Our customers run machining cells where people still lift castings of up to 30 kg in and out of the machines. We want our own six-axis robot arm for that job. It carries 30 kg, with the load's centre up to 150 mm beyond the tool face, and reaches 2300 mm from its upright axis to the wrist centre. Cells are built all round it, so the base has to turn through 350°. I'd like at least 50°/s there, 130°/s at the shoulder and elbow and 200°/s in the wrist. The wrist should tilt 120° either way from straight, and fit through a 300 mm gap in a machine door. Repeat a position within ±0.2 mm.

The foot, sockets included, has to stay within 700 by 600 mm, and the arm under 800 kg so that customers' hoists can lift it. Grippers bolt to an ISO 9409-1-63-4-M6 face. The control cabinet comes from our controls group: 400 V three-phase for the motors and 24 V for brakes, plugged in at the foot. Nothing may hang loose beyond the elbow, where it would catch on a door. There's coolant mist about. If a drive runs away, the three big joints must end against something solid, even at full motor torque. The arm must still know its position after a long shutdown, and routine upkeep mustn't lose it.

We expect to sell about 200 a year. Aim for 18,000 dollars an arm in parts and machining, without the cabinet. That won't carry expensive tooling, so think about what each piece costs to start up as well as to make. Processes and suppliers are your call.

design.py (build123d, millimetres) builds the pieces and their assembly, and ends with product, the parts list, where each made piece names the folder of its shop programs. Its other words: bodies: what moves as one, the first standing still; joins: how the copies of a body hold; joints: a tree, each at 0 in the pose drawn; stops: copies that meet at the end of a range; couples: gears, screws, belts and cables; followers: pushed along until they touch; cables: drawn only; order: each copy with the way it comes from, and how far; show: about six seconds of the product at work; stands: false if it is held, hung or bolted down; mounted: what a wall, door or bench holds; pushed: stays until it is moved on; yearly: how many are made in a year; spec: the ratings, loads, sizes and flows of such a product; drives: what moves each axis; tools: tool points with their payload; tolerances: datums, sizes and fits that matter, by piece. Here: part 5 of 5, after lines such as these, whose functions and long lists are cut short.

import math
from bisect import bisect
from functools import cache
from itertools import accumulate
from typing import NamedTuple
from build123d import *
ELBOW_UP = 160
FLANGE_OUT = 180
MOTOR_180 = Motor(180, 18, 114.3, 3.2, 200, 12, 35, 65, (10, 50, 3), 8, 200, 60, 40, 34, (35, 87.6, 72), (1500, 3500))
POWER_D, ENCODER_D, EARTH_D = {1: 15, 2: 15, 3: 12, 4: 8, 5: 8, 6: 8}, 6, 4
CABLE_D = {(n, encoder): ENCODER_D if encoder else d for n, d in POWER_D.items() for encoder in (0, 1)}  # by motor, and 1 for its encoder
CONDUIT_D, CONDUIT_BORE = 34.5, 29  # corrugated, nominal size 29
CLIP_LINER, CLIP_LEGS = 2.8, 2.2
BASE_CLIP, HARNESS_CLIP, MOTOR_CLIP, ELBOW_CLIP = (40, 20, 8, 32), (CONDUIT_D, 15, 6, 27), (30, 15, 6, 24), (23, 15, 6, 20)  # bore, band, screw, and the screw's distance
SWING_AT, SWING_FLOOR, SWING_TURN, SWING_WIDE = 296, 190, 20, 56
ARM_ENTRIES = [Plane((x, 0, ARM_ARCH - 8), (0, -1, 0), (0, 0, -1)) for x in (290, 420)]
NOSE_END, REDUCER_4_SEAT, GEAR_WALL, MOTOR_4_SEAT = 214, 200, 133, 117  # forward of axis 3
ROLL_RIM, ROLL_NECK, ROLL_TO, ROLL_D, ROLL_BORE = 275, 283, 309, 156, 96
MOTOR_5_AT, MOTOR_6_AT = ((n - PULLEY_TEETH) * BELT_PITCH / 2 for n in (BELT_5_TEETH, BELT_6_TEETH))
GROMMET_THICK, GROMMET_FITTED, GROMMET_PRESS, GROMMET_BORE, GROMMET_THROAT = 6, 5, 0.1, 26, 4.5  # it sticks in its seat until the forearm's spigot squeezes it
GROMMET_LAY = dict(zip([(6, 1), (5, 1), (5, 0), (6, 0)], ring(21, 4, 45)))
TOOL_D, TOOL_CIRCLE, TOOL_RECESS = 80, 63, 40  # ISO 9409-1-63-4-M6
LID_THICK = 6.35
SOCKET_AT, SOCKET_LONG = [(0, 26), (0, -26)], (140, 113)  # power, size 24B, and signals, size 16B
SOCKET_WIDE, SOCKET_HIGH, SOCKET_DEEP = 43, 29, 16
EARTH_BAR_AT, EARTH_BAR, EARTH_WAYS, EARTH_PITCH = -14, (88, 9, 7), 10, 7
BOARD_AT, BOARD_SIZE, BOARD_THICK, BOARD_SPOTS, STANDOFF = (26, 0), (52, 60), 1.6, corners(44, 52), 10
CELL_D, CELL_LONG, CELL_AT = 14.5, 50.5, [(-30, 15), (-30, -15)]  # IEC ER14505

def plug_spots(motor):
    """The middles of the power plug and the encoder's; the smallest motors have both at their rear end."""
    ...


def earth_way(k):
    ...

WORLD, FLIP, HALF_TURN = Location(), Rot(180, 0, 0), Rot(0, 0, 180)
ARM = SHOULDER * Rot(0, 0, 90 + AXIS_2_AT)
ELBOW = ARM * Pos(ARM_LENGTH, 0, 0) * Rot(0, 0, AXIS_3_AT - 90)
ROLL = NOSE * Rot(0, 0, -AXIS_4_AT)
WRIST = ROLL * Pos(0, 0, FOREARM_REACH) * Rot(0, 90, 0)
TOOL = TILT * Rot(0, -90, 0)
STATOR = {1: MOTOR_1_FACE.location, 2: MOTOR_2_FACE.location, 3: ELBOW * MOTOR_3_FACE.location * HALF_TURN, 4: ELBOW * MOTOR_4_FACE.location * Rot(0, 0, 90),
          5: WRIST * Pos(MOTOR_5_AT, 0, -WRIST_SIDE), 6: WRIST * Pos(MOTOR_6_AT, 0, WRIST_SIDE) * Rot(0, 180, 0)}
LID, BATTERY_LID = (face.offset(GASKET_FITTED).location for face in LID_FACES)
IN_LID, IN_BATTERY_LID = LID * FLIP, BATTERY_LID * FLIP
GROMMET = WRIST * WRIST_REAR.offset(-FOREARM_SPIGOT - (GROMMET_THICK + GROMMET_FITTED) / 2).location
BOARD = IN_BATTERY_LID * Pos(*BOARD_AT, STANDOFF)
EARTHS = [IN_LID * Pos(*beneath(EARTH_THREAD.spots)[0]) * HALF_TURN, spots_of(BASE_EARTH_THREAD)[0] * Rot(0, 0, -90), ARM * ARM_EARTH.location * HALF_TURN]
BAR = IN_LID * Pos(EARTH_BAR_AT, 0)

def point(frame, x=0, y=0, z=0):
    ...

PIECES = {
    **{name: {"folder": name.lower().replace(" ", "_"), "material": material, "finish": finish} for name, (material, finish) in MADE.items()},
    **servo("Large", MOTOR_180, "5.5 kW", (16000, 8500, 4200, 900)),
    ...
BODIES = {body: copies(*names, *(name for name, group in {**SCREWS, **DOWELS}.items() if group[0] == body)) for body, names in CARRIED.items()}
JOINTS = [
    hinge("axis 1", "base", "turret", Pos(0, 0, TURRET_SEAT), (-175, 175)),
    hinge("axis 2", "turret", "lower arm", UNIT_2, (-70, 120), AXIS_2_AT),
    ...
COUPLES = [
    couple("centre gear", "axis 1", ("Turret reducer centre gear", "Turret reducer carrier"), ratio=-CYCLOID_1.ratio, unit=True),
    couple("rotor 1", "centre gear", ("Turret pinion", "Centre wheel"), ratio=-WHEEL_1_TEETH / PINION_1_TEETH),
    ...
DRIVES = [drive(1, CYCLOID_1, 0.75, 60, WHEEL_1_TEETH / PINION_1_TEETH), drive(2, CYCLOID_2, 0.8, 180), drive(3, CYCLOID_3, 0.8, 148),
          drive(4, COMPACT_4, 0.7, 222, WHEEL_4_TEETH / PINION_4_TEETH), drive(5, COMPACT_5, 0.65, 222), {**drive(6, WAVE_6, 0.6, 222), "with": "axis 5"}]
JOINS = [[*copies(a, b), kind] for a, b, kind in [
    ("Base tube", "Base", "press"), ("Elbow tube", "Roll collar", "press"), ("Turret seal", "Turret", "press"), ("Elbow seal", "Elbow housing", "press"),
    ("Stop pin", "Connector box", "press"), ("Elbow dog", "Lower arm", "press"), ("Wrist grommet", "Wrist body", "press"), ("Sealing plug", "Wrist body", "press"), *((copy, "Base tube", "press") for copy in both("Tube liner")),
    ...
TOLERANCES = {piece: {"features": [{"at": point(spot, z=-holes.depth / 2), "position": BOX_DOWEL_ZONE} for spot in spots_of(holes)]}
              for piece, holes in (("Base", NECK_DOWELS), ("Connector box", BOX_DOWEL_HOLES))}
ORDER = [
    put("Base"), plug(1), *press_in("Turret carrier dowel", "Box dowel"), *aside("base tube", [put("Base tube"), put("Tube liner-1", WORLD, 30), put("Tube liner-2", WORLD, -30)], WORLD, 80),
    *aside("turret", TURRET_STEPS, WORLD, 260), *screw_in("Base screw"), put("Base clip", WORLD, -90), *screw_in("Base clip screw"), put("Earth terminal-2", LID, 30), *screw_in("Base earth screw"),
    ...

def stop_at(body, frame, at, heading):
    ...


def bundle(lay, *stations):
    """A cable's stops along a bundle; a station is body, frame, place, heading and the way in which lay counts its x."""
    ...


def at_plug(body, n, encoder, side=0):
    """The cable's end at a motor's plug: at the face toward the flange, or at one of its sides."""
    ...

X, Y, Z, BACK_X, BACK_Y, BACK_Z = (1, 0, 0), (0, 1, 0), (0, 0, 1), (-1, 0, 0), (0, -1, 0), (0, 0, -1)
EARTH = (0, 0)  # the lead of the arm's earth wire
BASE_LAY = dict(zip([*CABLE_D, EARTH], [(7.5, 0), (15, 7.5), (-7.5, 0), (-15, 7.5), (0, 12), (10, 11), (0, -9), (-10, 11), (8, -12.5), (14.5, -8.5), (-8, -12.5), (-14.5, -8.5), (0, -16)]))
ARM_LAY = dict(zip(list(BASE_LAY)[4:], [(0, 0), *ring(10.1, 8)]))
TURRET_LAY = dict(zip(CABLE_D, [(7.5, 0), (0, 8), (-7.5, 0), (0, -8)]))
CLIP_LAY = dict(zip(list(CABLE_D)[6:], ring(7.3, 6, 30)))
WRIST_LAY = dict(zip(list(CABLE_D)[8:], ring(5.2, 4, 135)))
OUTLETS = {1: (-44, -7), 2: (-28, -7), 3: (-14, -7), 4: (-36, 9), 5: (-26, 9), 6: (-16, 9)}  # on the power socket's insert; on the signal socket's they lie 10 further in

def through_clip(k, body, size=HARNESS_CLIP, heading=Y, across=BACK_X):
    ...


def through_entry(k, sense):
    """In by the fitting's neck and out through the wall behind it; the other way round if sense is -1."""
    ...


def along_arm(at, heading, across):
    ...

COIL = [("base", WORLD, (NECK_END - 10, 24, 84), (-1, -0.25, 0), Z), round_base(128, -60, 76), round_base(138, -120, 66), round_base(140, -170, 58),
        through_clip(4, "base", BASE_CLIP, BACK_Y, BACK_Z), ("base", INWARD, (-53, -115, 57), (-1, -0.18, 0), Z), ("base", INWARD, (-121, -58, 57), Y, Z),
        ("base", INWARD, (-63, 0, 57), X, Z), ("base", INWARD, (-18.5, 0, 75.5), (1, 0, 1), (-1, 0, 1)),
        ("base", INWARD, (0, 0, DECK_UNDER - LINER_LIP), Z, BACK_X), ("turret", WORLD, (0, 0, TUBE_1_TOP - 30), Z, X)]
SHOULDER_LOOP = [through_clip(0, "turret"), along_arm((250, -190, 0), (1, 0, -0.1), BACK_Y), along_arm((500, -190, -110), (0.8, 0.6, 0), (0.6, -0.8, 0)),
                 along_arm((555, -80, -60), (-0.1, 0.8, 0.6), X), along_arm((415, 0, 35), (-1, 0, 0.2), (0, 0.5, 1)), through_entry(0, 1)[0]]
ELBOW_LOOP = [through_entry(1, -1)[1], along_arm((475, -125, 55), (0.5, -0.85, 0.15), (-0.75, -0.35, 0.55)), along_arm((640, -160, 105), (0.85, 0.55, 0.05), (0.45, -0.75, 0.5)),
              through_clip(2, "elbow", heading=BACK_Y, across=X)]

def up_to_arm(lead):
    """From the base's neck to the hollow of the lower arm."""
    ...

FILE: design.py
def motor_cable(n, encoder):
    """From its socket in the base to the motor's plug; it is gripped on both sides of each joint that it passes."""
    lead, (x, y), (u, v) = (n, encoder), SOCKET_AT[encoder], OUTLETS[n]
    stops = [stop_at("base", LID, (x + u + 10 * encoder, y + v, LID_THICK - SOCKET_DEEP), BACK_Z)]
    if n < 3:
        stops += bundle(BASE_LAY[lead], *COIL) + bundle(TURRET_LAY[lead], through_clip(1, "turret", MOTOR_CLIP))
        if n == 2:
            x, y, _ = plug_spots(MOTOR_180)[encoder]
            stops += [stop_at("turret", WORLD, (-50 - 12 * encoder, 55, 525 - 17 * encoder), (-1, 1, 0)), stop_at("turret", WORLD, (-133 - 12 * encoder, 127, 450 - 17 * encoder), (-0.85, 0.5, -0.2))]
            stops += [stop_at("turret", STATOR[2], (x, y, 150), Z)] * encoder
        elif encoder:
            stops += [stop_at("turret", WORLD, (36, 6, 610), (0.5, 0.15, 1))]
        return stops + [at_plug("turret", n, encoder)]
    first, second = (face.origin.X for face in ARM_ENTRIES)
    stops += up_to_arm(lead) + bundle(ARM_LAY[lead], along_arm((first + 55, 0, 252), X, BACK_Y), along_arm((second - 55, 0, 252), X, BACK_Y), through_entry(1, -1)[0], *ELBOW_LOOP)
    if n == 3:
        return stops + [at_plug("elbow", n, encoder)]
    stops += bundle(CLIP_LAY[lead], ("elbow", ELBOW, (58, -118, -78), (0.65, 0.75, 0), (1, -0.8, 1)), through_clip(3, "elbow", ELBOW_CLIP, BACK_Y, X))
    if n == 4:
        return stops + ([] if encoder else [stop_at("elbow", ELBOW, (40, 85, -85), (-1, 0.35, -0.4))]) + [at_plug("elbow", n, encoder, -1)]
    stops += bundle(WRIST_LAY[lead], ("elbow", ELBOW, (90, 85, -44), Y, X), ("elbow", ELBOW, (52, 130, -4), (-0.9, 0.25, 0.3), Y), ("elbow", ELBOW, (10 - MOTOR_4_SEAT, ELBOW_UP, 0), BACK_X, Y),
                    ("forearm", ROLL, (0, 0, ROLL_TO), Z, Y))
    z = {(5, 0): 14, (5, 1): 23, (6, 0): -9, (6, 1): 0}[lead]
    stops += [stop_at("forearm", GROMMET, (*GROMMET_LAY[lead], z), BACK_Z) for z in (GROMMET_THICK / 2, -12)] + [stop_at("forearm", WRIST, (MOTOR_6_AT + 38, -35, z), BACK_X)]
    stops += [stop_at("forearm", WRIST, (MOTOR_5_AT + 45, -35, z), BACK_X)] if n == 5 else []
    return stops + [at_plug("forearm", n, encoder)]


def wire(colour, *stops, d=1.3):
    return {"d": d, "finish": f"{colour} plastic", "through": [stop_at("base", *stop) for stop in stops]}


CELL_PLUGS, BACKUP_PLUG = [(-16, 14), (-16, -14)], (16, 0)  # on the board
PLUG_TOP, CELL_MID, INSERT, BARREL = BOARD_THICK + 3, CELL_D / 2 + CLIP_LINER, SOCKET_DEEP - LID_THICK, (16, 0, 2.8)


def from_bar(k):
    return BAR, (earth_way(k), 0, EARTH_BAR[2] + 3), Z


WIRES = [wire("yellow", from_bar(9), (IN_LID, (32, -14, 28), (1, -1, 0)), (IN_LID, (46, -28, INSERT), BACK_Z), d=EARTH_D),
         wire("yellow", (EARTHS[0], BARREL, X), (IN_LID, (24, 8, 20), (-0.5, 0.6, 1)), (IN_LID, (12, 14, 40), (-1, -0.2, 0)), (*from_bar(7)[:2], BACK_Z), d=3),
         wire("yellow", (EARTHS[1], BARREL, X), (WORLD, (256, -62, 58), X), (WORLD, (272, -94, 74), (0, -0.5, 1)), (WORLD, (262, -70, 122), (-0.2, 1, 0.1)), (WORLD, (268, 40, 104), (0.3, 1, -0.3)), (*from_bar(3)[:2], BACK_Z), d=EARTH_D),
         {"d": EARTH_D, "finish": "yellow plastic", "through": [stop_at("base", *from_bar(1)), *up_to_arm(EARTH), stop_at("lower arm", ARM, (ARM_ENTRIES[0].origin.X - 44, 0, 250), (0, 0, 1)),
                                                               stop_at("lower arm", EARTHS[2], BARREL, BACK_X)]}]

for (x, y), (u, v) in zip(CELL_AT, CELL_PLUGS):
    WIRES += [wire("red", (IN_BATTERY_LID, (x + CELL_LONG / 2, y, CELL_MID), X), (BOARD, (u - 4, v + 1, PLUG_TOP), X)),
              wire("black", (IN_BATTERY_LID, (x - CELL_LONG / 2, y, CELL_MID + 5), Z), (IN_BATTERY_LID, (x - 10, y, 28), X), (BOARD, (u - 4, v - 1, PLUG_TOP), X))]
# The six backup pairs lie in one sleeve, whose loop lets the battery plate be drawn out and laid aside.
WIRES += [wire("black", (BOARD, (BACKUP_PLUG[0] + 4, 0, PLUG_TOP + 1), X), (IN_BATTERY_LID, (58, 0, 22), Z), (IN_BATTERY_LID, (20, 0, 48), BACK_X), (IN_BATTERY_LID, (-30, 20, 48), Y),
               (IN_BATTERY_LID, (20, 42, 48), X), (IN_LID, (-2, 42, 34), X), (IN_LID, (20, 34, INSERT), BACK_Z), d=4)]
CONDUITS = [{"d": CONDUIT_D, "finish": "black plastic", "through": bundle((0, 0), *loop)} for loop in (SHOULDER_LOOP, ELBOW_LOOP)]

product = {
    "name": "Six-axis industrial robot, 30 kg, 2300 mm",
    "yearly": 200,
    "pieces": PIECES,
    "bodies": BODIES,
    "joins": JOINS,
    "tolerances": TOLERANCES,
    "joints": JOINTS,
    "stops": [{"joint": "swing stop", "at": side * SWING_TURN, "between": ["Swing stop-1", "Connector box-1"]} for side in (1, -1)],
    "couples": COUPLES,
    "followers": [{"joint": "swing stop", "between": ["Swing shoe-1", "Turret dog-1"], "pushed": True}],
    "drives": DRIVES,
    "tools": [{"on": "Tool flange-1", "at": point(TOOL, z=FLANGE_OUT), "payload_kg": 30}],
    # The controller's cabinet holds the fuses, the six drives, the brake relays and the two-channel stop circuit, which cuts the drives and drops the brakes.
    # 400 V three-phase from the drives, through the power socket and one shielded cable to each motor:
    #   motors 1 and 2, 21 A and 52 A peak, 4 mm2, on the 70 A contacts; their 1.67 N m/A gives 354 V of back EMF at 3500 rpm;
    #   motor 3, 6 A and 17 A peak, 1.5 mm2, on the 40 A contacts; motors 4 to 6, 2.5 A and 7.5 A peak at most, 0.5 mm2, on 9 of the 10 A contacts.
    # 24 V, 4.5 A from the brake relays, on 12 more of them and a pair in each of the same cables: 1.2 A to brakes 1 and 2, 0.8 A to brake 3, 0.4 A to each of the others.
    # 5 V, 0.15 A and a data pair from each drive's encoder input, through the signal socket and one shielded cable to each encoder.
    # 3.6 V, 0.4 mA from either cell, through its diode and the battery board's fuse to a 12-way plug, in which the third pairs of the six encoders' cables end.
    # Protective earth from the power socket to the earth bar, and from there to screws on the connector plate, the base and the lower arm, and in each motor's cable.
    # All are robot cables for 360 degrees of twist a metre; axis 1 asks 270 of them, and axis 4 asks 140.
    "cables": [{"d": d, "finish": "black rubber", "through": motor_cable(*lead)} for lead, d in CABLE_D.items()] + WIRES + CONDUITS,
    "order": ORDER,
    "show": [
        {"move": {"axis 2": 60, "axis 3": -15, "axis 5": -30}, "seconds": 1.2},
        {"move": {"axis 6": 90}, "seconds": 0.6},
        {"move": {"axis 1": 70, "axis 2": 25, "axis 3": -40, "axis 5": -60}, "seconds": 1.4},
        {"move": {"axis 4": 140, "axis 5": -140, "axis 6": -180}, "seconds": 1.3},
        {"move": {f"axis {n}": 0 for n in range(1, 7)}, "seconds": 1.5},
    ],
    "stands": False,
    "mounted": ["Base-1"],
    "spec": {"grams": 700000, "volts": 400, "mates": [["Tool flange-1", f"PCD {TOOL_CIRCLE}"]]},
}
